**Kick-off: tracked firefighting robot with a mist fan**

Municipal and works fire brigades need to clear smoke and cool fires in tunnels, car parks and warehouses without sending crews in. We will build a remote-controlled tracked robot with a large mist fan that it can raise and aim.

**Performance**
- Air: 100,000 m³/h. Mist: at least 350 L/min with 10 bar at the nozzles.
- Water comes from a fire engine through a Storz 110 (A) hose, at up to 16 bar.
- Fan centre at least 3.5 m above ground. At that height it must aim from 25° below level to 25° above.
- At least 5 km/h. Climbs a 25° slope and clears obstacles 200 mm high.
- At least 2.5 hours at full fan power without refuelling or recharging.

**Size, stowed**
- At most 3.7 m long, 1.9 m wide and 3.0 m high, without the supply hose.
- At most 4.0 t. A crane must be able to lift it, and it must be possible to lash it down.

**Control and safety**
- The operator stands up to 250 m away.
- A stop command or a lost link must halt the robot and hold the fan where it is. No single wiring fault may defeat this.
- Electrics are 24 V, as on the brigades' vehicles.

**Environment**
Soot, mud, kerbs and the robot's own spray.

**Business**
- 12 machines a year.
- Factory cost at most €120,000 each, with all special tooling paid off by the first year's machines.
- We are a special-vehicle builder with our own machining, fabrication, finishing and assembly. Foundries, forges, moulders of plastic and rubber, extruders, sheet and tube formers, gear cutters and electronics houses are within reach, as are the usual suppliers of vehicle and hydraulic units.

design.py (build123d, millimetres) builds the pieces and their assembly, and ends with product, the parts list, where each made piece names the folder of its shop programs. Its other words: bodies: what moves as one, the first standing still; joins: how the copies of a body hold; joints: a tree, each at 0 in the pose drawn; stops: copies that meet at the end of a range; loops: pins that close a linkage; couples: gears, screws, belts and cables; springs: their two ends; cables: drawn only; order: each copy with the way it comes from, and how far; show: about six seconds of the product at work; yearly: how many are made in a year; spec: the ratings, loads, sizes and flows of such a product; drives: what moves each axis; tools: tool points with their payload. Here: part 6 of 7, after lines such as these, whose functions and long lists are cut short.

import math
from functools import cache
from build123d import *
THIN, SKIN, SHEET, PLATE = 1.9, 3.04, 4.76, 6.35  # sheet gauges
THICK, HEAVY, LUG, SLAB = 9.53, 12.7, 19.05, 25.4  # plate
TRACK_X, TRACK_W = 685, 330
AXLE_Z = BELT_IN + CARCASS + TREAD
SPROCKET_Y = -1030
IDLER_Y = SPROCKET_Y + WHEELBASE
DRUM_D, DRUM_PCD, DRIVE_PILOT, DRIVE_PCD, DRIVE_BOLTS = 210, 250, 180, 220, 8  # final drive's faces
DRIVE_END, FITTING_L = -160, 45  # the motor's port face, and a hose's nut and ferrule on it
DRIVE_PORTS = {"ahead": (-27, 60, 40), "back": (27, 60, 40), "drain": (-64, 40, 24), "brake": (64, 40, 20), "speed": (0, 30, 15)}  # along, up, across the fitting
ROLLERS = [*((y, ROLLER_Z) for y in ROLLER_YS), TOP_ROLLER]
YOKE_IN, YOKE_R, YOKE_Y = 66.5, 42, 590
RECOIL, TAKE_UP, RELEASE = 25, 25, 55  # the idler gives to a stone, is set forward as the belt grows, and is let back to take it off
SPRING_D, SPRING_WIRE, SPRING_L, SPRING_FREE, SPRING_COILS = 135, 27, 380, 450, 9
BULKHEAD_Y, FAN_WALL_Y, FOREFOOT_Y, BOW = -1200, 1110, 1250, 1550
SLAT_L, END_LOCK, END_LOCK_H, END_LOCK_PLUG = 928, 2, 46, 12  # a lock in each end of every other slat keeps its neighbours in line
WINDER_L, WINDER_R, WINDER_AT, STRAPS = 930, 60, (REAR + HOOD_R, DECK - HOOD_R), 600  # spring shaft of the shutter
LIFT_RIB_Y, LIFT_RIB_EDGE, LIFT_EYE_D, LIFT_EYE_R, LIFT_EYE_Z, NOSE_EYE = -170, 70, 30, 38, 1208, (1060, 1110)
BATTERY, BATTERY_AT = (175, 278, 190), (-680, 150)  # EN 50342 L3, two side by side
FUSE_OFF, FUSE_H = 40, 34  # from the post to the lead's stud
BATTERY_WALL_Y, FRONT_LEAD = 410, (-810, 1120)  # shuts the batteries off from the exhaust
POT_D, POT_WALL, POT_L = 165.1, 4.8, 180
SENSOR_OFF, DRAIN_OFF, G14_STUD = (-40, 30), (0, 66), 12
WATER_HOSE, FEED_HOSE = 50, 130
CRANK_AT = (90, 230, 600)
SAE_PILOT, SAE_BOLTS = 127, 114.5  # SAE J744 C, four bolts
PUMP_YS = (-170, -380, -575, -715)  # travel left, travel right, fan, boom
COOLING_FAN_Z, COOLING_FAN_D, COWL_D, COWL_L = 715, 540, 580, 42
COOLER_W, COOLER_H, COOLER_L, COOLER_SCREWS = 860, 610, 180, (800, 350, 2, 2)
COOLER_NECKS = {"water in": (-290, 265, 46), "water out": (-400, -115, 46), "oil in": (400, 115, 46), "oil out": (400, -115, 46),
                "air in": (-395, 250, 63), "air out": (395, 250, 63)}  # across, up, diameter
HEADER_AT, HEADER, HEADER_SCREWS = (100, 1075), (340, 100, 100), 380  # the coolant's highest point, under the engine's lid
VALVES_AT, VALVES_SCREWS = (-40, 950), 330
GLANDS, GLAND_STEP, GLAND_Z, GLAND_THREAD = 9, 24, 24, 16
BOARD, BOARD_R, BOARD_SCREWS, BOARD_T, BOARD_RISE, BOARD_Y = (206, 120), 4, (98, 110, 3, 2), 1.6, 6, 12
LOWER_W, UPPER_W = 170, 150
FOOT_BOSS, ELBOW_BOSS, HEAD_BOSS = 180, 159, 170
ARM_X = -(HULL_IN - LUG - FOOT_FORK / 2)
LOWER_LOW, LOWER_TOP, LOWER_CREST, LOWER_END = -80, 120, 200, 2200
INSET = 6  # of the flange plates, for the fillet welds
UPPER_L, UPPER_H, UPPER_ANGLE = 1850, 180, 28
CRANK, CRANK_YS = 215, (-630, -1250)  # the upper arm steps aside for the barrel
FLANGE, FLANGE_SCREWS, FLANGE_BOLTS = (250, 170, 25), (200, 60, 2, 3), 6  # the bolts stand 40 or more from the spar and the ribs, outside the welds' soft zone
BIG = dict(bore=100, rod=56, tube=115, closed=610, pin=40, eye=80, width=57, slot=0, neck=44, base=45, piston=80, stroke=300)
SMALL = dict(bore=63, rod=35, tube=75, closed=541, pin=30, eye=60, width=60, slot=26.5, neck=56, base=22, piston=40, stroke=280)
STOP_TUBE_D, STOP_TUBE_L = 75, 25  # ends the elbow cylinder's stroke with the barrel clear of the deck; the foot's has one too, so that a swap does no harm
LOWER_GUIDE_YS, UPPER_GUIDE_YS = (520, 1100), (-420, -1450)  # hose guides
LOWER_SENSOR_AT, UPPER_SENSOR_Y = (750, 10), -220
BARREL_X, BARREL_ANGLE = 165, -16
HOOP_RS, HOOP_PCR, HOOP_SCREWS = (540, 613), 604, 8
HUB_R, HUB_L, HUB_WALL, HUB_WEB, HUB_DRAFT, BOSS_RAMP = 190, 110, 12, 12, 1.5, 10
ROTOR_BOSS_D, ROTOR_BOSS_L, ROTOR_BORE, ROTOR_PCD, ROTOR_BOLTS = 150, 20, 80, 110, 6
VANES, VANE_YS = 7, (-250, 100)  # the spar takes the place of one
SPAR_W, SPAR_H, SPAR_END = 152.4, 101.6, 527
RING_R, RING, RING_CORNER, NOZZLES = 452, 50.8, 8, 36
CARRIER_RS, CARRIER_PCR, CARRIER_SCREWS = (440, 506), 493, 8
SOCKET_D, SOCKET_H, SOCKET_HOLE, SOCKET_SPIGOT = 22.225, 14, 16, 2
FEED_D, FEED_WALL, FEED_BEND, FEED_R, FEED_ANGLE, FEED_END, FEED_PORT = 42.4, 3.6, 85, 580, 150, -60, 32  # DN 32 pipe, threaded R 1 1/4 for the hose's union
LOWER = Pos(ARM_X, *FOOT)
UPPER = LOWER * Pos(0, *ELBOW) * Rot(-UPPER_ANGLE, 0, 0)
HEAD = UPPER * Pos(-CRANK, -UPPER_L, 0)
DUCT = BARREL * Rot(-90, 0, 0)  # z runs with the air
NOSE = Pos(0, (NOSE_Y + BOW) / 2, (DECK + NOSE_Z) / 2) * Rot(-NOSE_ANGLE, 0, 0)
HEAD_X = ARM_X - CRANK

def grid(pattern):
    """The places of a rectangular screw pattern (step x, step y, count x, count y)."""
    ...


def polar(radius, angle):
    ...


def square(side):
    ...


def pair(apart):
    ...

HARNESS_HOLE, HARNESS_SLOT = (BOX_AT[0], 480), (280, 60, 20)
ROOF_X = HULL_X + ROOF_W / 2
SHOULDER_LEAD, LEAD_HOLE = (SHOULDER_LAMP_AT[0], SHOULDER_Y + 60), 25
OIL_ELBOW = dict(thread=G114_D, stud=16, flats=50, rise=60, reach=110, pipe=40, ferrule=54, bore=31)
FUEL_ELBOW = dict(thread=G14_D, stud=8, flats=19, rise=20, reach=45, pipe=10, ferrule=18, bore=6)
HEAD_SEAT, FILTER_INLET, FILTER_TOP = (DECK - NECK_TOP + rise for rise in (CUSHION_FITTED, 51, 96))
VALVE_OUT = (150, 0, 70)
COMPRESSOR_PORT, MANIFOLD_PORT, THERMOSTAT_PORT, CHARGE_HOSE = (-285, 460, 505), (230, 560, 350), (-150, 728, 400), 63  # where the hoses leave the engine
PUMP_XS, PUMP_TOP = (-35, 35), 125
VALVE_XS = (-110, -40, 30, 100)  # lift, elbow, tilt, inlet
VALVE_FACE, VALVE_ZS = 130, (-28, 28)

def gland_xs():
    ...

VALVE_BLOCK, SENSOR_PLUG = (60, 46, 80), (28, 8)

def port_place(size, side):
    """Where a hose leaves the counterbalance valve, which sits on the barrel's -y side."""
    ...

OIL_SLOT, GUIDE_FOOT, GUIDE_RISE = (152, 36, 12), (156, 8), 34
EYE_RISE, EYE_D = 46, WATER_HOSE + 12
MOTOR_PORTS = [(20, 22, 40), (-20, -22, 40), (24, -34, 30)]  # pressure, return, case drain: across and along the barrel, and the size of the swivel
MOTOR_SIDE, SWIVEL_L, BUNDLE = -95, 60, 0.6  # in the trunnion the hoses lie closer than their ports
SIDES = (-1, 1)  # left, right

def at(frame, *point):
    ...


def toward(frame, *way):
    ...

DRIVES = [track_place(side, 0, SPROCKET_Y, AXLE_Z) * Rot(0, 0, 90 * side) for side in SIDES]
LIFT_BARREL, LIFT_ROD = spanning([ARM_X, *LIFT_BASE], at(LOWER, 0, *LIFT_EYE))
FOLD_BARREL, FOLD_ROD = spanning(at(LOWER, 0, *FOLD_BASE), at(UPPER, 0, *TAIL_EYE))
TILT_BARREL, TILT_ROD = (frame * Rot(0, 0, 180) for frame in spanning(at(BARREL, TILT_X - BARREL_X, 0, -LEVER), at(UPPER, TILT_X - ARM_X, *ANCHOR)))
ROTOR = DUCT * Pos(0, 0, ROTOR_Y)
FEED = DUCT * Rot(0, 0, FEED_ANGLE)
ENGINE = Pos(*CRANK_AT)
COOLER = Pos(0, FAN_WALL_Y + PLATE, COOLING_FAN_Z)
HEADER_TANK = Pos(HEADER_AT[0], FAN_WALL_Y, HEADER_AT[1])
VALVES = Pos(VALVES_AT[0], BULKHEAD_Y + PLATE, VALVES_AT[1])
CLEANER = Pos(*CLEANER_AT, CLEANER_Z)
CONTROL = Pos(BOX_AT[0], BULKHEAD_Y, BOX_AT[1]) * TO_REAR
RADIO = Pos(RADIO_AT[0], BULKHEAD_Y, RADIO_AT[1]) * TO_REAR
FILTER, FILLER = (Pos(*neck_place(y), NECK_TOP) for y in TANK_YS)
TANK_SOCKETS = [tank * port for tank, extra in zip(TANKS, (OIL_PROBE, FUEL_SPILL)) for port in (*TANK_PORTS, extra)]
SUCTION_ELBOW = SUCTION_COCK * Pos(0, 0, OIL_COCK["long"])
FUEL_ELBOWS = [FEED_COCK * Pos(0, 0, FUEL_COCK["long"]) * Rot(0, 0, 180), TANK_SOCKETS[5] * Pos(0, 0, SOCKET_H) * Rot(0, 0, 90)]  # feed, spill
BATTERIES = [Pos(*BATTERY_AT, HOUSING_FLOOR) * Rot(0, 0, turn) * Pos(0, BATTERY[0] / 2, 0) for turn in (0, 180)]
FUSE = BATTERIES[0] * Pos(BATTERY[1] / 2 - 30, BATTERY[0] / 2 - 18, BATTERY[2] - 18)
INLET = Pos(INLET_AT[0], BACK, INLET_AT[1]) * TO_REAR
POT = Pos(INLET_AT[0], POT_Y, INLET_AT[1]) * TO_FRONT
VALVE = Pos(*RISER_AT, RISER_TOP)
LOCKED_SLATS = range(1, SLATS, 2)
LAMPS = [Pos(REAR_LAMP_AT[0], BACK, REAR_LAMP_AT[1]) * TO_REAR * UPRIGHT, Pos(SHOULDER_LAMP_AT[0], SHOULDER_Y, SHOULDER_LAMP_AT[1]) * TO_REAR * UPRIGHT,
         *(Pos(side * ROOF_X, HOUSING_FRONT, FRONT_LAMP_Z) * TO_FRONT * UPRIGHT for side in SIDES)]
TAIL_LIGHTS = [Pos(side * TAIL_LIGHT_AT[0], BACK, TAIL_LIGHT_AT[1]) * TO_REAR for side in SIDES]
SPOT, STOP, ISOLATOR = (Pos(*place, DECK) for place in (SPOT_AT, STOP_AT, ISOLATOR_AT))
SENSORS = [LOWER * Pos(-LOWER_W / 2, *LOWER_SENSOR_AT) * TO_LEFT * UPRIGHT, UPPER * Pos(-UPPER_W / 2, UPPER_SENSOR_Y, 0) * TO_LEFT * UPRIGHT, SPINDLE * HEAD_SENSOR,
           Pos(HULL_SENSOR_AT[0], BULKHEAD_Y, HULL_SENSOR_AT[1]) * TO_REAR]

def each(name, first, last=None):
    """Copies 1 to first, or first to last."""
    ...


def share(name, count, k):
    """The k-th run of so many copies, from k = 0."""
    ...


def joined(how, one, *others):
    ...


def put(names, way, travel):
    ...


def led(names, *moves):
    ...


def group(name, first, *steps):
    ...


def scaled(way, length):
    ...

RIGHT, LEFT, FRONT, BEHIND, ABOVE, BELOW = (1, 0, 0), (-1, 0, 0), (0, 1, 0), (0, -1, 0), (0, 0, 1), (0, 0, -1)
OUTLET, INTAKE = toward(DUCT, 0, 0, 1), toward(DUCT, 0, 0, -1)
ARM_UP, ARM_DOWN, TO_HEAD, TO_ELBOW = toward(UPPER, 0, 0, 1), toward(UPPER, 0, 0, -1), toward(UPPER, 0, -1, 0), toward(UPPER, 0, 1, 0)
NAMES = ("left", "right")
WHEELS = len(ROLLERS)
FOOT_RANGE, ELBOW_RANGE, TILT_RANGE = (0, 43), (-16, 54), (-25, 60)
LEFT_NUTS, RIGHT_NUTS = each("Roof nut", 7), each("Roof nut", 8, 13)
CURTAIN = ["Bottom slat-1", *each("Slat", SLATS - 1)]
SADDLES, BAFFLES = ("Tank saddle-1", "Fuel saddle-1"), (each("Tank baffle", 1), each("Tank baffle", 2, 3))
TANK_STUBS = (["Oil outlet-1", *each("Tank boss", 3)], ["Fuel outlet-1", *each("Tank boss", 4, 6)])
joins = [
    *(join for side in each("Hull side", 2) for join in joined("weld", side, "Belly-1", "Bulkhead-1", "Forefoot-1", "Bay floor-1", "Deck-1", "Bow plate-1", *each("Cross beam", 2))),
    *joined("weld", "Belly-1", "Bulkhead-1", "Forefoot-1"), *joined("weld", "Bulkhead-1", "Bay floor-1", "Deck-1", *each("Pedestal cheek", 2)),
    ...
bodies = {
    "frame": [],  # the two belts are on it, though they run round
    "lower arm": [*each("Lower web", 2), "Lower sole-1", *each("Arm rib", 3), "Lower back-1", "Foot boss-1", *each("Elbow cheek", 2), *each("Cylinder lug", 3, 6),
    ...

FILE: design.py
def hinge(name, on, moves, point, axis=RIGHT, **more):
    return {"name": name, "type": "hinge", "on": on, "moves": moves, "at": list(point), "axis": list(axis), **more}


joints = [
    hinge("foot", "frame", "lower arm", LOWER.position, range=FOOT_RANGE),
    hinge("elbow", "lower arm", "upper arm", UPPER.position, LEFT, range=ELBOW_RANGE),
    hinge("tilt", "upper arm", "barrel", HEAD.position, range=TILT_RANGE),
    hinge("fan", "barrel", "rotor", ROTOR.position, INTAKE),
    hinge("winder", "frame", "winder", (0, *WINDER_AT)),
]
loops, couples, stops, springs = [], [], [], []
for name, on, barrel, ram, works, size in (("lift", "frame", LIFT_BARREL, LIFT_ROD, "lower arm", BIG), ("elbow", "lower arm", FOLD_BARREL, FOLD_ROD, "upper arm", BIG),
                                           ("tilt", "barrel", TILT_BARREL, TILT_ROD, "upper arm", SMALL)):
    out = (ram.position - barrel.position).length - size["closed"]
    stroke = size["stroke"] - (STOP_TUBE_L if size is BIG else 0)
    joints += [hinge(f"{name} cylinder pin", on, f"{name} cylinder", barrel.position),
               {"name": f"{name} stroke", "type": "slide", "on": f"{name} cylinder", "moves": f"{name} rod", "at": list(ram.position), "axis": toward(barrel, 0, 0, 1),
                "range": [-out, stroke - out]}]
    loops += [{"between": [f"{name} rod", works], "at": list(ram.position), "axis": list(RIGHT)}]

# Tracks: 34 cm3 x 28 at 300 bar, at 86 %. Fan: 45 cm3 at 350 and 400 bar, at 93 %. Cylinders: 180 bar on the side that lifts, at their shortest lever.
# The fan at full speed takes 86 of the engine's 100 kW. While the tracks run, up to 50 kW, the controller slows it to 2000 rpm, 40 kW.
# A cylinder's brake is its counterbalance valve
drives = [
    {"joint": "foot", "by": ["Boom cylinder-1", "Boom rod-1"], "rated": 36000, "peak": 46000, "speed": 4, "brake": True},
    {"joint": "elbow", "by": ["Boom cylinder-2", "Boom rod-2"], "rated": 14000, "peak": 16000, "speed": 6, "brake": True},
    {"joint": "tilt", "by": ["Tilt cylinder-1", "Tilt rod-1"], "rated": 4000, "peak": 5000, "speed": 8, "brake": True},
    {"joint": "fan", "by": ["Fan motor-1", "Fan shaft-1"], "rated": 230, "peak": 265, "speed": 15600},
]


def rings(which, wheel):
    """The inner or outer rings of a wheel's two bearings; the rollers come first, then the idlers."""
    return share(f"Bearing {which}", 2, wheel)


def bearings_in(wheel, spacers, ways):
    return [step for inner, outer, spacer, way in zip(rings("inner", wheel), rings("outer", wheel), spacers, ways) for step in (put([inner, outer], way, 60), put(spacer, way, 40))]


track_steps = []
for k, (name, side) in enumerate(zip(NAMES, SIDES)):
    n, x, out, inward = k + 1, side * TRACK_X, (side, 0, 0), (-side, 0, 0)
    housing, idler = name.capitalize(), 2 * WHEELS + k
    inner, outer = f"Inner frame plate-{n}", f"Outer frame plate-{n}"
    joins += [*joined("weld", f"Hull side-{n}", f"Bay side-{n}", f"{housing} floor-1", f"{housing} back-1", f"{housing} roof-1"),
              *joined("weld", f"Bay side-{n}", f"Corner strip-{n}", "Bay floor-1", "Rear frame-1", f"Winder boss-{n}"),
              *joined("weld", f"Housing side-{n}", f"{housing} floor-1", f"{housing} back-1", f"{housing} roof-1"),
              *joined("weld", f"{housing} back-1", f"{housing} floor-1", f"{housing} roof-1"),
              *joined("weld", f"Lifting rib-{n}", f"Hull side-{n}", f"Housing side-{n}", f"{housing} floor-1", f"{housing} roof-1"),
              *joined("weld", SADDLES[k], *share("Tank side", 2, k), f"Tank neck-{n}", *TANK_STUBS[k]), [*share("Tank side", 2, k), "weld"],
              *(join for baffle in BAFFLES[k] for join in joined("weld", baffle, *share("Tank side", 2, k))),
              *joined("weld", inner, *share("Nose rib", 2, 2 * k)), *joined("weld", outer, *share("Nose rib", 2, 2 * k + 1)),
              *joined("weld", f"Nose web-{n}", inner, outer, f"Frame top-{2 * n}"),
              *(join for plate in (inner, outer) for join in joined("weld", plate, *share("Frame top", 2, k), f"Frame web-{n}", *share("Drive gusset", 2, k), f"Rear web-{n}")),
              *joined("weld", f"Rear web-{n}", *share("Drive gusset", 2, k)), [f"Frame top-{2 * n - 1}", f"Drive gusset-{2 * n}", "weld"], [f"Frame top-{2 * n}", f"Frame web-{n}", "weld"],
              *joined("weld", f"Idler disc-{n}", f"Idler hub-{n}", *share("Idler rim", 2, k)), *joined("weld", f"Yoke plate-{n}", *share("Yoke bar", 2, k)),
              *joined("press", f"Idler hub-{n}", *rings("outer", idler)), *joined("press", f"Idler axle-{n}", *rings("inner", idler), *share("Idler spacer", 2, k))]
    bodies[f"{name} sprocket"] = [f"Travel drum-{n}", f"Sprocket-{n}", *share("Sprocket bolt", DRIVE_BOLTS, k)]
    bodies[f"{name} yoke"] = [f"Yoke plate-{n}", f"Idler axle-{n}", *rings("inner", idler), *share("Axle shim", 2, idler),
                              *(copy for piece in ("Yoke bar", "Idler spacer", "Slide collar", "Idler bolt") for copy in share(piece, 2, k))]
    bodies[f"{name} idler"] = [f"Idler disc-{n}", f"Idler hub-{n}", *share("Idler rim", 2, k), *rings("outer", idler)]
    joints += [hinge(f"{name} track", "frame", f"{name} sprocket", (x, SPROCKET_Y, AXLE_Z), LEFT),
               {"name": f"{name} recoil", "type": "slide", "on": "frame", "moves": f"{name} yoke", "at": [x, YOKE_Y, AXLE_Z], "axis": list(BEHIND), "range": [0, RECOIL]},
               hinge(f"{name} idler", f"{name} yoke", f"{name} idler", (x, IDLER_Y, AXLE_Z), LEFT)]
    stops += [{"joint": f"{name} recoil", "at": 0, "between": [f"Yoke plate-{n}", f"Tie nut-{n}"]},
              {"joint": f"{name} recoil", "at": RECOIL, "between": [f"Yoke plate-{n}", f"Track adjuster-{n}"]}]
    springs += [{"copy": f"Recoil spring-{n}", "from": ["frame", [x, YOKE_Y - SPRING_L, AXLE_Z]], "to": [f"{name} yoke", [x, YOKE_Y, AXLE_Z]]}]
    couples += [{"follows": f"{name} idler", "drive": f"{name} track", "between": [f"Idler disc-{n}", f"Sprocket-{n}"], "belt": f"Track-{n}"}]
    drives += [{"joint": f"{name} track", "by": [f"Travel motor-{n}", f"Travel drum-{n}"], "rated": 3000, "peak": 3900, "speed": 390, "brake": True}]
    wheel_steps = []
    for j, (y, z) in enumerate(ROLLERS):
        r = k * WHEELS + j
        roller = f"{name} roller {j + 1}"
        bodies[roller] = [f"Roller-{r + 1}", *rings("outer", r)]
        joints += [hinge(roller, "frame", roller, (x, y, z), LEFT)]
        couples += [{"follows": roller, "drive": f"{name} track", "between": [f"Roller-{r + 1}", f"Sprocket-{n}"], "belt": f"Track-{n}"}]
        joins += [*joined("press", f"Roller-{r + 1}", *rings("outer", r)), *joined("press", f"Roller axle-{r + 1}", *rings("inner", r), *share("Roller spacer", 2, r))]
        way, shims = (BELOW, k * (WHEELS - 1) + j) if z < AXLE_Z else (ABOVE, 2 * (WHEELS - 1) + k)
        wheel_steps += [group(roller, f"Roller-{r + 1}", put(f"Roller axle-{r + 1}", out, 200), *bearings_in(r, share("Roller spacer", 2, r), (inward, out))),
                        put(f"@{roller}", way, 130), put(share("Axle shim", 2, shims), way, 100),
                        *(put(f"{piece}-{2 * r + end}", across, 60) for end, across in ((1, inward), (2, out)) for piece in ("Axle washer", "Roller bolt"))]
    ends = ((2 * k + 1, inward), (2 * k + 2, out))
    track_steps += [
        group(f"{name} track", inner, put(share("Drive gusset", 2, k), out, 50), put([f"Rear web-{n}", f"Frame web-{n}", f"Nose web-{n}"], out, 200), put(share("Frame top", 2, k), ABOVE, 50),
              put(outer, out, 50), put(share("Nose rib", 2, 2 * k), inward, 50), put(share("Nose rib", 2, 2 * k + 1), out, 50),
              group(f"{name} tensioner", f"Track adjuster-{n}", put(f"Recoil spring-{n}", FRONT, 450),
                    group(f"{name} yoke", f"Yoke plate-{n}", put(share("Yoke bar", 2, k), FRONT, 50)), put(f"@{name} yoke", FRONT, 100),
                    put(f"Tie nut-{n}", FRONT, 360), put(f"Tie lock nut-{n}", FRONT, 360)),
              put(f"@{name} tensioner", FRONT, 1050), led(f"Adjuster nut-{n}", (0, -30, 0), (0, 0, -220)),
              group(f"{name} idler", f"Idler disc-{n}", *(put(f"Idler rim-{end}", way, 50) for end, way in ends), put(f"Idler hub-{n}", out, 150), put(f"Idler axle-{n}", out, 150),
                    *bearings_in(idler, share("Idler spacer", 2, k), (inward, out))),
              put(f"@{name} idler", FRONT, 400), put(share("Axle shim", 2, idler), FRONT, 300),
              *(step for end, way in ends for step in (put(f"Slide collar-{end}", way, 40), put(f"Idler bolt-{end}", way, 70))),
              *wheel_steps,
              put([f"Travel motor-{n}", f"Travel drum-{n}"], out, 300), put(share("Drive bolt", DRIVE_BOLTS, k), inward, 120), put(f"Sprocket-{n}", out, 200),
              put(share("Sprocket bolt", DRIVE_BOLTS, k), out, 160),
              put(f"Grease cover-{n}", out, 30), put(share("Cover bolt", 2, k), out, 40),
              {"put": [f"Track-{n}"], "in_place": "wound"}),  # the endless belt is levered on from the side, with the idler let back
        put(f"@{name} track", out, 450), put(share("Beam bolt", 8, k), out, 320)]


def through_door(names, side, lift=0, slide=0):
    """In through a housing's door, over its sill."""
    return led(names, *([(0, slide, 0)] if slide else []), *([(0, 0, lift)] if lift else []), (side * 500, 0, 0))


order = [
    {"put": ["Belly-1"]}, put("Bulkhead-1", BEHIND, 50), put("Fan wall-1", ABOVE, 100), put("Forefoot-1", FRONT, 50), put("Hull side-1", LEFT, 50), put("Hull side-2", RIGHT, 50),
    put(each("Cross beam", 2), RIGHT, 1200),
    *(step for k, way in enumerate((LEFT, LEFT, RIGHT, RIGHT), 1) for step in (group(f"flange {k}", f"Beam flange-{k}", put(f"Beam spigot-{k}", way, 30)), put(f"@flange {k}", way, 50))),
    put(each("Bay side", 2), BEHIND, 50), put("Bay floor-1", BEHIND, 400), put(each("Winder boss", 2), ABOVE, 120), put(each("Shutter guide", 2), BEHIND, 100),
    put("Rear frame-1", BEHIND, 50), put(each("Rear eye", 2), BELOW, 100), put("Bow plate-1", FRONT, 350),
    put([*each("Engine bearer", 2), *each("Pump bearer", 2)], ABOVE, 900), put(each("Cylinder lug", 2), ABOVE, 800), put(each("Pedestal cheek", 2), ABOVE, 800),
    put(each("Rest bracket", 2), ABOVE, 250), put("Deck-1", ABOVE, 600), put(each("Corner strip", 2), ABOVE, 150),
    put("Bumper-1", FRONT, 50), put("Bumper cap-1", LEFT, 50), put("Bumper cap-2", RIGHT, 50), put(each("Tow eye", 2), FRONT, 50),
    put("Left floor-1", LEFT, 50), put("Right floor-1", RIGHT, 50), put("Left back-1", LEFT, 50), put("Right back-1", RIGHT, 50), put("Battery wall-1", LEFT, 350),
    put("Lifting rib-1", LEFT, 350), put("Lifting rib-2", RIGHT, 350),
    group("water inlet", "Inlet flange-1", put("Strainer pot-1", FRONT, 50), put("Pot end-1", FRONT, 50), put("Riser-1", FRONT, 50)), put("@water inlet", LEFT, 350),
    *(group(f"{name} roof", f"{name.capitalize()} roof-1", put(nuts[:-2], BELOW, 20), put(nuts[-2:], BEHIND, 20)) for name, nuts in zip(NAMES, (LEFT_NUTS, RIGHT_NUTS))),
    put("@left roof", ABOVE, 850), put("@right roof", ABOVE, 600), put("Riser flange-1", ABOVE, 50), put("Housing side-1", LEFT, 50), put("Housing side-2", RIGHT, 50),
    put("Shoulder plate-1", ABOVE, 350),
    *track_steps,

    group("control box", "Control box-1", put(each("Gland", GLANDS), BELOW, 40), put(each("Standoff", 6), BEHIND, 70), put("Driver board-1", BEHIND, 70),
          put(each("Board screw", 6), BEHIND, 70),
          put("Box gasket-1", BEHIND, 30), put("Box lid-1", BEHIND, 30), put(each("Box lid screw", 4), BEHIND, 40)),
    put("@control box", BEHIND, 450), put(each("Box screw", 4), BEHIND, 450), put("Radio receiver-1", BEHIND, 450), put(each("Radio screw", 2), BEHIND, 450),
    put("Angle sensor-4", BEHIND, 450), put(each("Sensor screw", 7, 8), BEHIND, 450), put("Harness trim-1", BEHIND, 450),
    put("Boom rest-1", ABOVE, 50), led("Rest nut-1", (0, 0, -40), (300, 0, 0), (0, 0, 100)),
    led("Valve block-1", (0, 200, 0), (0, 0, 450)), led(each("Valve block bolt", 2), (0, 200, 0), (0, 0, 450)), put(each("Valve block nut", 2), BEHIND, 450),
    led("Air cleaner-1", (0, 60, 0), (-40, 0, 0), (0, 0, 650)), led(each("Cleaner bolt", 2), (0, 300, 0), (-40, 0, 0), (0, 0, 450)),
    led("Cooler-1", (0, 60, 0), (0, 80, 50), (0, 0, 900)), *(led(f"Cooler bolt-{k + 1}", (0, -200, 0), (-u, 0, 0), (0, 0, 800)) for k, (u, _) in enumerate(grid(COOLER_SCREWS))),
    put(each("Engine mount", 6), ABOVE, 900), put(each("Mount bolt", 12), ABOVE, 900),
    group("power pack", "Engine-1", put("Pump stack-1", BEHIND, 100), *(led(f"Pump bolt-{k + 1}", (0, -44, 0), (4 * u, 0, 4 * v)) for k, (u, v) in enumerate(square(SAE_BOLTS))),
          put("Pump cradle-1", BELOW, 200), put(each("Cradle bolt", 2), BELOW, 200), put("Exhaust clamp-4", LEFT, 80)),
    led("@power pack", (0, -45, 4), (0, 0, 1000)), put([*each("Engine bolt", 2), *each("Engine bolt", 4, 6)], ABOVE, 800),
    led("Engine bolt-3", (0, 0, 60), (0, 75, 0), (0, 0, 800)),
    led("Header tank-1", (0, -20, 0), (0, 0, 200)), led(each("Header bolt", 2), (0, -40, 0), (0, 0, 200)),
    group("oil saddle", SADDLES[0], put("Tank neck-1", ABOVE, 30), put(TANK_STUBS[0], FRONT, 30)),
    group("fuel saddle", SADDLES[1], put(["Tank neck-2", "Tank boss-6"], ABOVE, 30), put(each("Tank boss", 4, 5), FRONT, 30),
          group("pick-up", "Fuel outlet-1", put("Dip tube-1", BELOW, 30)), put("@pick-up", ABOVE, 420)),
    *(step for k, (name, probe) in enumerate((("oil", ["Oil temperature sensor-1"]), ("fuel", []))) for step in (
        group(f"{name} tank", f"Tank side-{2 * k + 1}", put(f"Tank side-{2 * k + 2}", LEFT, 30), put(BAFFLES[k], ABOVE, 400), put(f"@{name} saddle", ABOVE, 450),
              put([f"Level sensor-{k + 1}", f"Drain valve-{k + 1}", *probe], FRONT, 60)),
        through_door(f"@{name} tank", 1, 60), through_door(share("Tank bolt", 4, k), 1, 120))),
    through_door(["Oil cock-1", "Oil cock lever-1"], 1, slide=30), through_door("Oil elbow-1", 1, slide=30),
    through_door("Fuel elbow-2", 1, 12), through_door(["Fuel cock-1", "Fuel cock lever-1"], 1, 12), through_door("Fuel elbow-1", 1, 12),
    put([*each("Neck seal", 2), "Roof grommet-1"], ABOVE, 30), put(["Return filter-1", "Filter lid-1"], ABOVE, 350), put("Fuel filler-1", ABOVE, 200),
    through_door("Battery tray-1", -1, 60), through_door("Battery-1", -1, 60), through_door("Battery-2", -1, 60),
    group("strap", "Battery strap-1", put("Battery cushion-1", BELOW, 200)), through_door("@strap", -1, 220), through_door(each("Strap bolt", 2), -1, 60),
    through_door("Main fuse-1", -1, 60), led("Lead grommet-2", (0, -30, 0), (0, 0, -50), (-200, 0, 0)),
    group("bellows", "Exhaust bellows-1", put("Exhaust clamp-3", LEFT, 80)), led("@bellows", (-340, 0, 0), (0, -250, 0), (-400, 0, 0)),
    group("downpipe", "Downpipe-1", put("Exhaust clamp-2", BEHIND, 40)), led("@downpipe", (-85, 0, 0), (0, -250, 0), (-400, 0, 0)),
    group("silencer", "Silencer-1", put("Exhaust clamp-1", ABOVE, 70)), through_door("@silencer", -1, 38, -60), through_door(each("Silencer bolt", 4), -1, 60),
    group("stack", "Stack plate-1", put("Heat shield-1", ABOVE, 30)), put("@stack", ABOVE, 30), put(each("Stack screw", 2), ABOVE, 30),
    group("tail pipe", "Tail pipe-1", put("Rain collar-1", BELOW, 170)), put("@tail pipe", ABOVE, 260),
    put("Strainer-1", BEHIND, 450), put("Inlet gasket-1", BEHIND, 300), put("Storz coupling-1", BEHIND, 300), put(each("Inlet bolt", 4), BEHIND, 300),
    through_door("Pressure sensor-1", -1, slide=30), through_door("Drain plug-1", -1, slide=30),

    led(["Boom cylinder-1", "Boom rod-1", "Stop tube-1"], scaled(toward(LIFT_BARREL, 0, 0, 1), 100), (0, 0, 900)),
    led("Eye pin-1", (300, 0, 0), (0, 0, 900)), led(each("Eye screw", 2), (300, 0, 0), (0, 0, 900)),
    group("lower arm", "Lower sole-1", put(each("Cylinder lug", 3, 4), BELOW, 50), put(each("Cylinder lug", 5, 6), ABOVE, 50), put(each("Arm rib", 3), ABOVE, 130),
          put("Lower web-1", LEFT, 50), put("Lower web-2", RIGHT, 50), put("Lower back-1", ABOVE, 200),
          put("Foot boss-1", RIGHT, 200), put("Elbow cheek-1", LEFT, 50), put("Elbow cheek-2", RIGHT, 50), put(each("Oil guide", 2), ABOVE, 50), put(each("Water guide", 2), RIGHT, 50),
          put(each("Hose grommet", 2), FRONT, 20), *(put(each(piece, count), ABOVE, 60) for piece, count in (("Guide trim", 2), ("Guide cap", 2), ("Guide screw", 4))),
          put("Pivot bush-1", LEFT, 70), put("Pivot bush-2", RIGHT, 70), put("Grease nipple-1", BEHIND, 60),
          put("Angle sensor-1", LEFT, 30), put(each("Sensor screw", 2), LEFT, 30),
          led(["Boom cylinder-2", "Boom rod-2", "Stop tube-2"], (0, 1000, 0)), put("Eye pin-3", RIGHT, 220), put(each("Eye screw", 5, 6), RIGHT, 120)),
    put("@lower arm", ABOVE, 500), put("Pivot pin-1", RIGHT, 280), put("Keeper-1", ABOVE, 150), put(each("Keeper bolt", 2), RIGHT, 50),
    led("Eye pin-2", (300, 0, 0), (0, 0, 300)), led(each("Eye screw", 3, 4), (300, 0, 0), (0, 0, 300)),
    put("Water valve-1", ABOVE, 50), put(each("Water valve bolt", 4), ABOVE, 200),
    group("upper arm", "Elbow boss-1", put("Tail plate-1", LEFT, 80), put("Tail plate-2", RIGHT, 80), put("Upper web-1", LEFT, 50), put("Head boss-1", RIGHT, 50),
          put("Upper web-2", RIGHT, 50),
          put("Upper flange-1", ARM_DOWN, 200), put("Upper flange-2", ARM_UP, 50), put("Head cap-1", TO_HEAD, 120), put("Tilt anchor-1", ARM_UP, 50), put(each("Oil guide", 3, 4), LEFT, 50),
          put("Water guide-3", RIGHT, 50), put("Water guide-4", ARM_DOWN, 50), put(each("Hose grommet", 3, 4), TO_HEAD, 20),
          put(each("Guide trim", 3, 4), LEFT, 60), put(each("Guide cap", 3, 4), LEFT, 60), put(each("Guide screw", 5, 8), LEFT, 60),
          put("Pivot bush-3", LEFT, 70), put("Pivot bush-4", RIGHT, 70), put("Head bush-1", LEFT, 70), put("Head bush-2", RIGHT, 70), put("Eye bush-2", RIGHT, 40),
          put("Grease nipple-2", TO_ELBOW, 70), put("Grease nipple-3", TO_HEAD, 70), put("Angle sensor-2", LEFT, 30), put(each("Sensor screw", 3, 4), LEFT, 30)),
    put("@upper arm", ABOVE, 500), put("Pivot pin-2", RIGHT, 280), put("Keeper-2", ABOVE, 150), put(each("Keeper bolt", 3, 4), RIGHT, 50), put("Eye pin-4", RIGHT, 220),
    put(each("Eye screw", 7, 8), RIGHT, 120),

    group("fan head", "Drum-1", put("Motor plate-1", INTAKE, 50), *(put(f"Vane-{k}", toward(DUCT, *polar(1, 180 + 360 * k / VANES), 0), 50) for k in range(1, VANES)),
          put("Spar-1", LEFT, 50),
          put("Left casing-1", LEFT, 600), put("Liner-1", RIGHT, 600), put("Throat ring-1", RIGHT, 600), put("Right casing-1", RIGHT, 600),
          put(each("Pad rib", 2), LEFT, 80), put("Pad-1", LEFT, 50), put("Pipe stay-1", toward(FEED, 1, 0, 0), 50),
          put("Bell-1", INTAKE, 50), put(each("Pad insert", FLANGE_BOLTS), LEFT, 40),
          put(["Bearing housing-1", "Bearing shaft-1"], OUTLET, 1200), put(each("Housing bolt", 4), INTAKE, 350),
          put("Angle sensor-3", OUTLET, 1100), put(each("Sensor screw", 5, 6), OUTLET, 1100),
          group("fan motor", ["Fan motor-1", "Fan shaft-1"], put("Shaft key-1", RIGHT, 30)), put("@fan motor", OUTLET, 1100), put(each("Motor bolt", 4), OUTLET, 1000),
          put("Shaft washer-2", OUTLET, 750), put("Cap post-2", OUTLET, 750), put("Cap washer-4", OUTLET, 750), put("Hub cap-2", OUTLET, 750), put("Cap washer-2", OUTLET, 600),
          put("Cap screw-2", OUTLET, 600), led("Hub key-1", (30, 0, 0), scaled(INTAKE, 350)),
          group("rotor", "Rotor-1", put("Hub bush-1", OUTLET, 100), put(each("Rotor bolt", ROTOR_BOLTS), INTAKE, 100)), put("@rotor", INTAKE, 350),
          put("Shaft washer-1", INTAKE, 280), put("Cap post-1", INTAKE, 280), put("Cap washer-3", INTAKE, 250), put("Hub cap-1", INTAKE, 250), put("Cap washer-1", INTAKE, 100),
          put("Cap screw-1", INTAKE, 100),
          group("guard", "Guard hoop-1", put("Guard wire-1", OUTLET, 30), put("Guard wire-2", OUTLET, 30)), put("@guard", INTAKE, 60),
          put(each("Guard screw", HOOP_SCREWS), OUTLET, 30), put(each("Guard nut", HOOP_SCREWS), INTAKE, 30),
          *(group(f"nozzle {k}", f"Nozzle-{k}", put(f"Nozzle plug-{k}", INTAKE, 15)) for k in range(1, NOZZLES + 1)),
          group("nozzle ring", "Nozzle ring-1", put("Ring carrier-1", INTAKE, 30), put("Feed pipe-1", toward(FEED, 1, 0, 0), 30),
                put(each("Nozzle socket", NOZZLES), OUTLET, 10), *(put(f"@nozzle {k}", OUTLET, 40) for k in range(1, NOZZLES + 1))),
          put("@nozzle ring", OUTLET, 900), put(each("Ring screw", CARRIER_SCREWS), OUTLET, 100),
          group("trunnion", "Trunnion-1", put("Trunnion flange-1", RIGHT, 50), put("Tilt lever-1", LEFT, 280), put("Eye bush-1", LEFT, 40)), put("@trunnion", LEFT, 50),
          put(each("Trunnion bolt", FLANGE_BOLTS), LEFT, 330)),
    put("@fan head", RIGHT, 400), put("Thrust ring-1", LEFT, 30), put(each("Thrust screw", 6), LEFT, 40), put("Trunnion sleeve-1", LEFT, 20), put("Lead grommet-1", ABOVE, 20),
    {**led(["Tilt cylinder-1", "Tilt rod-1"], (0, -200, -40), (0, 0, -250)), "turn": {"at": list(TILT_ROD.position), "axis": list(RIGHT), "angle": 10}},
    put(each("Fork pin", 2), LEFT, 320), led(each("Fork circlip", 2), (12, 0, 0), (0, 0, -300)),

    *(led(names, (0, 40, 0), (-100 * side, 0, 0), (0, -200, 0)) for k, side in enumerate(SIDES) for names in (f"{NAMES[k].capitalize()} funnel-1", share("Funnel screw", 2, k))),
    put(["Winder shaft-1", "Winder drum-1"], ABOVE, 200), put("Winder screw-1", LEFT, 70), put("Winder screw-2", RIGHT, 70),
    group("curtain", CURTAIN[0], *(put(slat, RIGHT, SLAT_L + 10) for slat in CURTAIN[1:]), put("Strap clip-1", LEFT, 200), put("Strap clip-2", RIGHT, 200),
          *(put(share("End lock", len(LOCKED_SLATS), k), way, 20) for k, way in enumerate((LEFT, RIGHT)))),
    put("@curtain", ABOVE, 900), put("Shutter screw-1", BEHIND, 40),
    put("Hood-1", (0, -1, 1), 100), put(each("Hood screw", 3), ABOVE, 30), put(each("Hood screw", 4, 6), BEHIND, 30),
    led("Pump lid-1", (0, 0, 55), (0, -1300, 0)), group("engine lid", "Engine lid-1", put("Lid strip-1", ABOVE, 30)), put("@engine lid", ABOVE, 30),
    put(each("Lid screw", 12), ABOVE, 30), put("Grille-1", toward(NOSE, 0, 0, 1), 30), put(each("Grille screw", 6), toward(NOSE, 0, 0, 1), 30),
    *(put([f"Work lamp-{k}", f"Work lamp lens-{k}"], BEHIND if k < 3 else FRONT, 100) for k in range(1, 5)), put(each("Lamp screw", 4), BEHIND, 300),
    put(each("Lamp screw", 5, 8), FRONT, 100),
    put(each("Tail light", 2), BEHIND, 300), put(each("Tail light screw", 4), BEHIND, 300), put(["Spot lamp-1", "Spot lamp lens-1"], ABOVE, 50),
    led(each("Spot lamp bolt", 2), (0, 0, 13), (0, -150, 0)),
    put(["Stop station-1", "Stop button-1"], ABOVE, 50), put(["Isolator-1", "Isolator key-1"], ABOVE, 50), put(each("Switch screw", 4), ABOVE, 100), put("Antenna-1", ABOVE, 50),
    put(each("Door", 2), LEFT, 30), put(each("Door", 3, 4), RIGHT, 30), put(each("Door screw", 12), LEFT, 30), put(each("Door screw", 13, 24), RIGHT, 30),
]

# ================================================================ hoses and cables
# Hoses end in swaged fittings, which are drawn on the motors and tanks only; runs in the hull are strapped down every 300, and the straps aren't drawn
def on(body, frame, *points):
    return [(body, Vector(at(frame, *point))) for point in points]


def hull(*points):
    return on("frame", Pos(), *points)


def route(d, *corners, finish="black rubber", bend=3.2):
    """From end to end past these corners, each rounded to so many diameters."""
    places = [place for _, place in corners]
    ways = [(b - a).normalized() for a, b in zip(places, places[1:])]
    through = [(corners[0][0], places[0], ways[0])]
    for (body, place), into, onto in zip(corners[1:], ways, ways[1:]):
        back = bend * d * math.tan(math.radians(into.get_angle(onto) / 2))
        through += [(body, place - into * back, into), (body, place + onto * back, onto)] if back > 1 else [(body, place, onto)]
    through.append((corners[-1][0], places[-1], ways[-1]))
    return {"d": d, "finish": finish, "through": [[body, [round(v, 1) for v in place], [round(v, 3) for v in way]] for body, place, way in through]}


def lower(*points):
    return on("lower arm", LOWER, *points)


def upper(*points):
    return on("upper arm", UPPER, *points)


def valve_port(section, k, out):
    return on("frame", VALVES, *((VALVE_XS[section], VALVE_FACE + run, VALVE_ZS[k]) for run in (0, out)))


def pump_port(pump, k, rise):
    return on("frame", ENGINE, *((PUMP_XS[k], PUMP_YS[pump], PUMP_TOP + run) for run in (0, rise)))


def cylinder_port(body, frame, size, side, out):
    x, y, z = port_place(size, side)
    return on(body, frame, (x, y - out, z), (x, y, z))


def sensor_plug(body, frame, size, out):
    _, y, z = port_place(size, 0)
    return on(body, frame, *((0, y - SENSOR_PLUG[1] - run, z - SENSOR_PLUG[0]) for run in (out, 0)))


def drive_port(side, name, out):
    """Into a travel motor's fitting, from so far inside the hull."""
    u, v, _ = DRIVE_PORTS[name]
    return on("frame", DRIVES[SIDES.index(side)], *((u, v, DRIVE_END - FITTING_L - run) for run in (out, 0)))

def tank_sensor(socket, out):
    return on("frame", TANK_SOCKETS[socket], *((0, 0, SOCKET_H + 55 + run) for run in (0, out)))


def elbow_end(frame, size, out):
    return on("frame", frame, *((size["reach"] + run, 0, size["rise"]) for run in (0, out)))


def cooler_neck(name, out):
    x, z, _ = COOLER_NECKS[name]
    return on("frame", COOLER, (x, -COWL_L, z), (x, -COWL_L - out, z))


def charge_port(port, out):
    x, y, z = port
    return on("frame", ENGINE, (x, y, z), (x, y + out, z))


def past_the_rib(side):
    """A front lamp's lead, through the opening of a lifting rib."""
    return hull(*((side * (ROOF_X + 70), LIFT_RIB_Y + run, 1065) for run in (-25, 25)))


def gland(k, down=0):
    """From the board's terminal, down through a gland, and forward through the bulkhead."""
    x, y, z = at(CONTROL, gland_xs()[k], BOARD_Y - BOARD[1] / 2, GLAND_Z)
    return hull((x, y, z), (x, y, HARNESS_HOLE[1] - down), (x, BULKHEAD_Y + 70, HARNESS_HOLE[1] - down))


OIL_Z, OIL_X, WELL_LANE = LOWER_TOP - INSET + GUIDE_RISE, -UPPER_W / 2 - GUIDE_RISE, -1070
LANES = {"tilt": (-66, -52), "drain": -35, "fan": (-10.5, 18.5), "bus": 37.5, "elbow": (49, 63)}  # side by side in the guides
FAN_HOSE, TRAVEL_HOSE, CASE_HOSE, FAN_DRAIN, DRAIN_HOSE, BOOM_HOSE, LEAD_D, HARNESS_D = 28, 28, 26, 19, 14, 13, 6, 10


def up_the_boom(u):
    """Out of the well, over the foot, and through both guides of the lower arm."""
    return [*hull((ARM_X + u, WELL_LANE, 1080), (ARM_X + u, WELL_LANE, 1440)), *lower((u, 330, 175), (u, LOWER_GUIDE_YS[0] - 70, OIL_Z), (u, LOWER_GUIDE_YS[1] + 60, OIL_Z))]


def round_the_elbow(u):
    """In a loop on the elbow's left, and through both guides of the upper arm."""
    side = -LOWER_W / 2 - LUG - (32 if u > LANES["drain"] else 50)
    rise = 225 - 1.2 * u  # under the stowed upper arm
    return [*lower((u, 1235, rise), (side, 1420, rise), (side, 1620 - u, rise), (side, 1900, 50 - u), (side, 2290 + u, 50 - u)),
            *on("upper arm", LOWER, (side, 2290 + u, 400 + u)),
            *upper((side, -200, u), (OIL_X, UPPER_GUIDE_YS[0] + 70, u), (OIL_X, CRANK_YS[0], u), (OIL_X - CRANK, CRANK_YS[1], u), (OIL_X - CRANK, UPPER_GUIDE_YS[1] - 45, u))]


def into_the_trunnion(u, across, along):
    """Through the trunnion in a bundle, which opens in the spar."""
    x = HEAD_X - HEAD_BOSS / 2 - BARREL_X - 84 + BUNDLE * along
    return [*upper((x + BARREL_X - ARM_X, -UPPER_L + 190, u + 10)),
            *on("barrel", DUCT, (x, BUNDLE * across, BUNDLE * along), (50 - SPAR_END, BUNDLE * across, BUNDLE * along), (-HUB_R - 70, across, along))]


def fan_line(d, u, port, *start):
    return route(d, *start, *up_the_boom(u), *round_the_elbow(u), *into_the_trunnion(u, *port[:2]), *on("barrel", DUCT, (MOTOR_SIDE - SWIVEL_L, *port[:2])))


def left_housing(k):
    """From the bulkhead along the pedestal, and through the opening to the left housing."""
    step = 16 * k
    return hull((-250 + step, -1000, 490), (-250 + step, -460 + step, 490), (-400, -400 + step, 740), (-600 - step, -400 + step, 740))


# The loops' flushing oil and all leak oil, 55 L/min, meet the boom's return, 34 L/min, and go through cooler and filter to the tank, beyond its baffle from the suction.
# The fan drive's 24 kW cool by 10 K in a pass, and the tank settles near 70 C. With cold oil the cooler's bypass keeps the cases under 3 bar.
CASE_TEE = (COOLER_NECKS["oil in"][0], -230, COOLING_FAN_Z + COOLER_NECKS["oil in"][1])
LOOM_JOINT, BUS_JOINT = (330, -680, 470), (-230, -1030, 620)
LEFT_JOINT, RIGHT_JOINT = (-800, -1130, 1000), (780, -950, 1100)  # where the harness branches
WATER_X = LOWER_W / 2 + EYE_RISE
WATER_LOW = -UPPER_H / 2 - PLATE - EYE_RISE
POSTS = [at(place, u, BATTERY[0] / 2 - 18, BATTERY[2] - 2) for place in BATTERIES for u, _ in pair(BATTERY[1] - 60)]  # minus, plus, minus, plus


def post(k, rise):
    x, y, z = POSTS[k]
    return hull((x, y, z), (x, y, z + rise))


# Rails: +24 V, 80 A from the alternator and two batteries in series, through the 300 A main fuse and the isolator to the starter (50 mm2), and through
#   the isolator's second pole and 25 A outlet to the driver board (2 x 2.5 mm2, gland 1); the second core returns over its minus terminal to the minus post.
# Engine: its own fuse and relay box, on the starter's terminal, feeds controller (30 A), starter solenoid (40 A) and glow plugs (60 A) through the engine's loom.
#   J6, gland 6, brings only ignition (AUX), the start relay's coil (0.15 A, OUT16) and CAN. The cooling fan runs on the engine's belt.
#   The engine's controller also reads the two speed pickups, the two tank levels, the oil's temperature and the filter's clogging switch; over 85 C the fan is slowed.
# Board: a 20 A fuse feeds +24 V. Each branch below has its own blade fuse; U2 makes +5 V, 0.3 A. The branches PUMPS, BOOM and AUX each pass a contact
#   of both force-guided stop relays, K1 and K2; the controller reads both relays' NC contacts, and refuses a start unless both have dropped.
#   A resistor in series with each relay's coil keeps it within its rating while the alternator charges.
# Stop: two channels, each through a safety contact of the radio (J7), which opens at the operator's stop or when the link is lost, an NC contact of the stop
#   button (J9, gland 9, a cable of its own) and an enable switch of the controller. One breaks K1's plus and the other K2's minus, so a cross fault blows the fuse,
#   and a fault to plus or to the hull defeats one at most. The controller reads both channels, and drops each relay alone as a test before every start.
#   Without the three branches the engine stops, the pumps go to neutral, the spring brakes close, the counterbalance valves hold the boom, and the water valve shuts.
# Every coil has a current-limited high-side switch and returns to minus, so a chafed wire moves nothing. The controller measures and regulates each coil's
#   current, and drops both relays if one flows unasked.
# Travel motors: four swash-plate coils of 0.8 A (OUT1 to OUT4); their brakes: one release valve, 0.8 A (OUT5); fan motor: one coil, 0.8 A (OUT6); PUMPS, 5 A fuse, J5, gland 5.
# Cylinders: six valve coils of 0.8 A (OUT7 to OUT12); BOOM, 5 A fuse, J4, gland 4.
# Water valve, 0.9 A (OUT13; AUX, 3 A fuse), left lamps, 3.1 A (OUT14, 5 A fuse) and pressure sensor (CAN): J2, gland 2. Right lamps, 3.1 A (OUT15, 5 A fuse): J8, gland 8.
# Three stroke sensors and four inclinometers, on hull, arms and barrel: CAN and 24 V, 0.3 A, on J3, gland 3; with the pressure sensor they share a 2 A fuse.
# Radio: CAN and 24 V on J7, gland 7; it shares a 2 A fuse with U2 and the relays' coils only.
# CAN: a TVS array guards the pair at each of its four connectors, J2, J3, J6 and J7.
cables = [
    # water
    route(FEED_HOSE, *on("frame", INLET, (0, 0, 125), (0, 0, 335)), *hull((-1560, -2560, FEED_HOSE / 2), (-2100, -3100, FEED_HOSE / 2)), finish="#4a4440 rubber", bend=3),
    route(WATER_HOSE, *on("frame", VALVE, VALVE_OUT, (400, 0, VALVE_OUT[2])), *lower((WATER_X + 10, 260, 20), (WATER_X, LOWER_GUIDE_YS[0] - 60, 20), (WATER_X, 2340, 20)),
          *on("upper arm", LOWER, (WATER_X, 2340, 450)),
          *upper((WATER_X, -130, 60), (WATER_X - 10, UPPER_GUIDE_YS[0] + 90, 0), (WATER_X - 10, -560, 0), (60, -850, WATER_LOW), (-CRANK, -1280, WATER_LOW),
                 (-CRANK, -UPPER_L - 290, WATER_LOW)),
          *on("barrel", FEED, (FEED_R, 0, FEED_END - 175), (FEED_R, 0, FEED_END)), finish="#b3202c rubber", bend=3),
    # oil
    *(fan_line(FAN_HOSE, u, MOTOR_PORTS[k], *pump_port(2, k, 120 + 45 * k), *hull((-170 + 20 * k, -860 - 60 * k, 770 + 25 * k), (ARM_X + u, -860 - 60 * k, 770 + 25 * k)))
      for k, u in enumerate(LANES["fan"])),
    fan_line(FAN_DRAIN, LANES["drain"], MOTOR_PORTS[2], *hull(CASE_TEE, (CASE_TEE[0] - 25, -560, CASE_TEE[2]), (380, -870, 715), (ARM_X + LANES["drain"], -870, 715))),
    *(route(BOOM_HOSE, *valve_port(0, k, 50 + 20 * k), *hull((-215, -1010 + 20 * k, 690 - 20 * k), (ARM_X + 30 * k - 15, -940, 640)),
            *cylinder_port("lift cylinder", LIFT_BARREL, BIG, 2 * k - 1, 70)) for k in (0, 1)),
    *(route(BOOM_HOSE, *valve_port(1, k, 90), *hull((ARM_X + u, -974, VALVES_AT[1] + VALVE_ZS[k])), *up_the_boom(u), *lower((u, 1250, 150 + 20 * k), (u, 1300, 270 + 20 * k)),
            *cylinder_port("elbow cylinder", FOLD_BARREL, BIG, 2 * k - 1, 185 + 20 * k)) for k, u in enumerate(LANES["elbow"])),
    *(route(BOOM_HOSE, *valve_port(2, k, 125), *hull((ARM_X + u, -939, VALVES_AT[1] + VALVE_ZS[k])), *up_the_boom(u), *round_the_elbow(u),
            *upper((OIL_X - CRANK, -1540 - 20 * k, u), (OIL_X - CRANK + 14 - 14 * k, -1620 - 30 * k, -190 - 20 * k)),
            *cylinder_port("tilt cylinder", TILT_BARREL, SMALL, 1 - 2 * k, 110 + 20 * k)) for k, u in enumerate(LANES["tilt"])),
    *(route(TRAVEL_HOSE, *pump_port(0, k, 110 + 45 * k), *hull((-140 - 40 * k, 60 - 40 * k, 835 + 45 * k), (-110 + 50 * k, -300, 520 + 40 * k), (-110 + 50 * k, -760, 520 + 40 * k)),
            *drive_port(-1, port, 370 + 50 * k)) for k, port in enumerate(("ahead", "back"))),
    *(route(TRAVEL_HOSE, *pump_port(1, k, 200 - 45 * k), *hull((300 - 45 * k, -420, 925 - 45 * k), (300 - 45 * k, -700, 880 - 45 * k), (300 - 45 * k, -790, 560 - 30 * k)),
            *drive_port(1, port, 180 + 45 * k)) for k, port in enumerate(("back", "ahead"))),
    *(route(HARNESS_D, *on("frame", ENGINE, (side * 25, -760, -40), (side * 25, -840, -40)),
            *hull((CRANK_AT[0] + side * 25, -800, 300), (CRANK_AT[0] + side * 25, SPROCKET_Y + side * DRIVE_PORTS["brake"][0], 300), (side * 330, SPROCKET_Y + side * DRIVE_PORTS["brake"][0], 300)),
            *drive_port(side, "brake", 80)) for side in SIDES),  # brake release
    *(route(DRAIN_HOSE, *drive_port(side, "drain", 80)[::-1],
            *hull((side * 330, SPROCKET_Y + side * DRIVE_PORTS["drain"][0], 270), (CRANK_AT[0] + side * 45, SPROCKET_Y + side * DRIVE_PORTS["drain"][0], 270),
                  (CRANK_AT[0] + side * 45, CRANK_AT[1] + PUMP_YS[3], 270)),
            *on("frame", ENGINE, (side * 45, PUMP_YS[3], -66))) for side in SIDES),  # case drains of the travel motors, into the pumps' case
    route(CASE_HOSE, *on("frame", ENGINE, (88, PUMP_YS[2], 60), (190, PUMP_YS[2], 60)), *hull((CASE_TEE[0], CRANK_AT[1] + PUMP_YS[2], CASE_TEE[2])), *cooler_neck("oil in", 0)[:1]),
    route(19, *pump_port(3, 0, 70), *valve_port(3, 0, 200)[::-1]),
    route(25, *valve_port(3, 1, 170), *hull((150, -800, 1125), (400, -560, 1125), (*CASE_TEE[:2], 1080), CASE_TEE)),
    route(32, *cooler_neck("oil out", 80), *hull((460, 850, 630), (460, 100, 630), (450, -190, 900), (585, -300, 1100)),
          *on("frame", FILTER, (0, 305, 39), (0, 185, FILTER_INLET), (0, 85, FILTER_INLET))),
    route(46, *elbow_end(SUCTION_ELBOW, OIL_ELBOW, 120), *on("frame", ENGINE, (172, PUMP_YS[3], 0), (100, PUMP_YS[3], 0)), bend=3),
    # engine: fuel, air, coolant
    route(14, *elbow_end(FUEL_ELBOWS[0], FUEL_ELBOW, 360), *hull((600, 870, 740), (440, 830, 740)), *on("frame", ENGINE, (320, 450, 140), (220, 450, 140))),
    route(14, *elbow_end(FUEL_ELBOWS[1], FUEL_ELBOW, 350), *hull((560, 800, 730), (420, 780, 730)), *on("frame", ENGINE, (290, 450, 60), (220, 450, 60))),  # spill fuel
    route(70, *on("frame", CLEANER, (0, 135, 120), (0, 330, 120)), *on("frame", ENGINE, (-225, 100, 385), (-225, 330, 385))),
    *(route(CHARGE_HOSE, *charge_port(port, out), *cooler_neck(neck, out)[::-1], bend=3) for port, neck, out in ((COMPRESSOR_PORT, "air in", 130), (MANIFOLD_PORT, "air out", 70))),
    route(38, *cooler_neck("water in", 116), *on("frame", ENGINE, THERMOSTAT_PORT), bend=3),
    route(38, *cooler_neck("water out", 116), *on("frame", ENGINE, (-150, THERMOSTAT_PORT[1], 0)), bend=3),
    route(8, *on("frame", COOLER, *((COOLER_NECKS["water in"][0], -28, COOLER_NECKS["water in"][1] + rise) for rise in (23, 120))), *on("frame", HEADER_TANK, (-HEADER[0] / 2, -22, 25))),  # vent
    route(19, *on("frame", HEADER_TANK, (-HEADER[0] / 2, -70, -25), (-310, -70, -25)), *on("frame", ENGINE, (-300, THERMOSTAT_PORT[1] + 82, 0), (-300, THERMOSTAT_PORT[1] + 19, 0))),  # fill
    # batteries
    route(12, *post(0, 60), *post(3, 60)[::-1], finish="red rubber"),
    route(12, *on("frame", FUSE, (-FUSE_OFF, 0, FUSE_H), (-FUSE_OFF, 0, 120)), *on("frame", ISOLATOR, (10, 0, -120), (10, 0, 0)), finish="red rubber"),
    route(12, *on("frame", ISOLATOR, (-10, 0, 0), (-10, 0, -70)), *hull((-730, -142, 1000), (-300, -142, 960)), *on("frame", ENGINE, (-195, 180, 135), (-195, 290, 135)), finish="red rubber"),
    route(12, *post(2, 60), *hull((-560, -142, 884), (-330, -142, 884)), *on("frame", ENGINE, (-300, 240, 200), (-150, 240, 200))),
    route(LEAD_D, *on("frame", ISOLATOR, (0, -14, 0), (0, -14, -40), (-35, -14, -110), (-35, 40, -260)),
          *hull((POSTS[2][0] - 40, POSTS[2][1], POSTS[2][2] + 12), (POSTS[2][0] - 8, POSTS[2][1], POSTS[2][2] - 4))),
    route(HARNESS_D, *on("frame", ENGINE, (-195, 320, 163), (-195, 320, 235), (-175, 95, 245), (-60, 95, 300), (60, 95, 300), (245, 95, 180), (245, 200, 15), (200, 200, 15))),  # engine's loom
    # harness
    route(HARNESS_D, *gland(0), *left_housing(0), *on("frame", ISOLATOR, (0, 14, -200), (0, 14, 0))),
    route(HARNESS_D, *gland(1), *left_housing(1), *hull((-800, -384, 760), (*LEFT_JOINT[:2], LEFT_JOINT[2] - 200), LEFT_JOINT)),
    *(route(LEAD_D, *hull(LEFT_JOINT, (*LEFT_JOINT[:2], LEFT_JOINT[2] + 65)), *ends) for ends in (
        on("frame", TAIL_LIGHTS[0], (0, 0, -50), (0, 0, 0)),
        [*hull((SHOULDER_LEAD[0] - 3.2, SHOULDER_LEAD[1], 1110)), *on("frame", LAMPS[1], (0, 3.2, -60), (0, 3.2, 0))],
        [*hull((SHOULDER_LEAD[0] + 3.2, SHOULDER_LEAD[1], 1100), (SHOULDER_LEAD[0] + 3.2, SHOULDER_LEAD[1], 1230)),
         *on("frame", VALVE, (110, -110, VALVE_OUT[2] + 55), (110, -42, VALVE_OUT[2] + 55))],
        on("frame", POT, (*SENSOR_OFF, POT_L + HEAVY + 110), (*SENSOR_OFF, POT_L + HEAVY + 55)),
        [*hull((FRONT_LEAD[0], -1070, FRONT_LEAD[1]), (FRONT_LEAD[0], -280, FRONT_LEAD[1])), *past_the_rib(-1),
         *hull((FRONT_LEAD[0], -80, FRONT_LEAD[1]), (FRONT_LEAD[0], 850, FRONT_LEAD[1])), *on("frame", LAMPS[2], (0, 0, -120), (0, 0, 0))])),
    route(8, *gland(2), *hull((-200, -1100, 600), BUS_JOINT, (ARM_X + LANES["bus"], *BUS_JOINT[1:])), *up_the_boom(LANES["bus"]), *round_the_elbow(LANES["bus"]),
          *into_the_trunnion(LANES["bus"], -28, 30),
          *on("barrel", DUCT, (-150, -28, 30), (-125, -10, 65), (-125, 75, 65), (-110, 90, -60)), *on("barrel", SENSORS[2], (0, 0, 90), (0, 0, 20))),
    route(LEAD_D, *hull((ARM_X + 70, BUS_JOINT[1] + 7, BUS_JOINT[2]), (ARM_X + 50, -900, 580)), *sensor_plug("lift cylinder", LIFT_BARREL, BIG, 90)),
    route(LEAD_D, *lower((LANES["bus"], 1140, OIL_Z + 7), (LANES["bus"] + 3, 1200, OIL_Z + 22), (25, 1290, 200)), *sensor_plug("elbow cylinder", FOLD_BARREL, BIG, 150)),
    route(LEAD_D, *upper((OIL_X - CRANK - 7, UPPER_GUIDE_YS[1] - 30, LANES["bus"]), (OIL_X - CRANK - 48, -1510, 30), (OIL_X - CRANK - 48, -1580, -120), (OIL_X - CRANK, -1720, -250)),
          *sensor_plug("tilt cylinder", TILT_BARREL, SMALL, 140)),
    route(LEAD_D, *lower((LANES["bus"], 600, OIL_Z + 7), (LANES["bus"], 640, OIL_Z + 24), (-LOWER_W / 2 - 12, 700, OIL_Z + 24), (-LOWER_W / 2 - 12, LOWER_SENSOR_AT[0], 100),
                         (-LOWER_W / 2 - 12, LOWER_SENSOR_AT[0], LOWER_SENSOR_AT[1] + 25))),
    route(LEAD_D, *upper((OIL_X, UPPER_GUIDE_YS[0] + 60, LANES["bus"] + 7), (OIL_X + 14, UPPER_SENSOR_Y - 60, 70), (OIL_X + 14, UPPER_SENSOR_Y, 70), (OIL_X + 14, UPPER_SENSOR_Y, 25))),
    route(LEAD_D, *on("frame", SENSORS[3], (0, -25, 10), (0, -150, 10)), *on("frame", CONTROL, (-110, -190, GLAND_Z + 20), (gland_xs()[2], -190, GLAND_Z + 20), (gland_xs()[2], -230, GLAND_Z + 7))),
    route(HARNESS_D, *gland(3), *on("frame", VALVES, (VALVE_XS[1], 60, -260), (VALVE_XS[1], 60, -115))),
    route(HARNESS_D, *gland(4), *hull((170, -900, 490)), *on("frame", ENGINE, (130, -780, -100), (200, PUMP_YS[2] - 70, -85), (200, PUMP_YS[2], -20), (150, PUMP_YS[2], -20))),
    *(route(LEAD_D, *on("frame", ENGINE, (150, a + 10, -20), (185, a + 10, -20), (185, b - 10, -20), (150, b - 10, -20))) for a, b in zip(PUMP_YS[2:0:-1], PUMP_YS[1::-1])),
    route(8, *gland(5), *hull((190, -920, 470), LOOM_JOINT, (425, -480, 490), (425, 60, 490), (410, 330, 700)), *on("frame", ENGINE, (320, 215, 140), (175, 215, 140))),
    *(route(LEAD_D, *drive_port(side, "speed", 50)[::-1], *hull((side * 410, SPROCKET_Y, 400), (side * 350, -860, 420), (200, -800, 440 + 6 * side), LOOM_JOINT)) for side in SIDES),  # speed pickups
    route(LEAD_D, *tank_sensor(0, 30), *hull((540, -385, 700), (470, -385, 700), (440, -560, 560), LOOM_JOINT)),  # oil level
    route(LEAD_D, *tank_sensor(2, 30), *hull((475, -385, 780), (455, -580, 580), LOOM_JOINT)),  # oil temperature
    route(LEAD_D, *tank_sensor(3, 60), *hull((540, 900, 700), (485, 900, 700), (485, 500, 720)), *on("frame", ENGINE, (260, 245, 180), (175, 245, 180))),  # fuel level
    route(LEAD_D, *on("frame", FILTER * Pos(0, 0, FILTER_TOP), (-11, 0, 44), (-85, 0, 44), (-135, 0, -10), (-135, 0, -84), (-135, 150, -84), (-25, 245, -70), (-25, 245, -130)),
          *hull((555, -440, 1100), (480, -410, 1000), (470, -640, 620), LOOM_JOINT), bend=5),  # the filter's clogging switch
    route(8, *gland(6)[:1], *hull((gland(6)[0][1].X, BULKHEAD_Y - GLAND_Z, 600), (20, BULKHEAD_Y - 70, 580)), *on("frame", RADIO, (-35, -180, 35), (-35, -105, 35))),
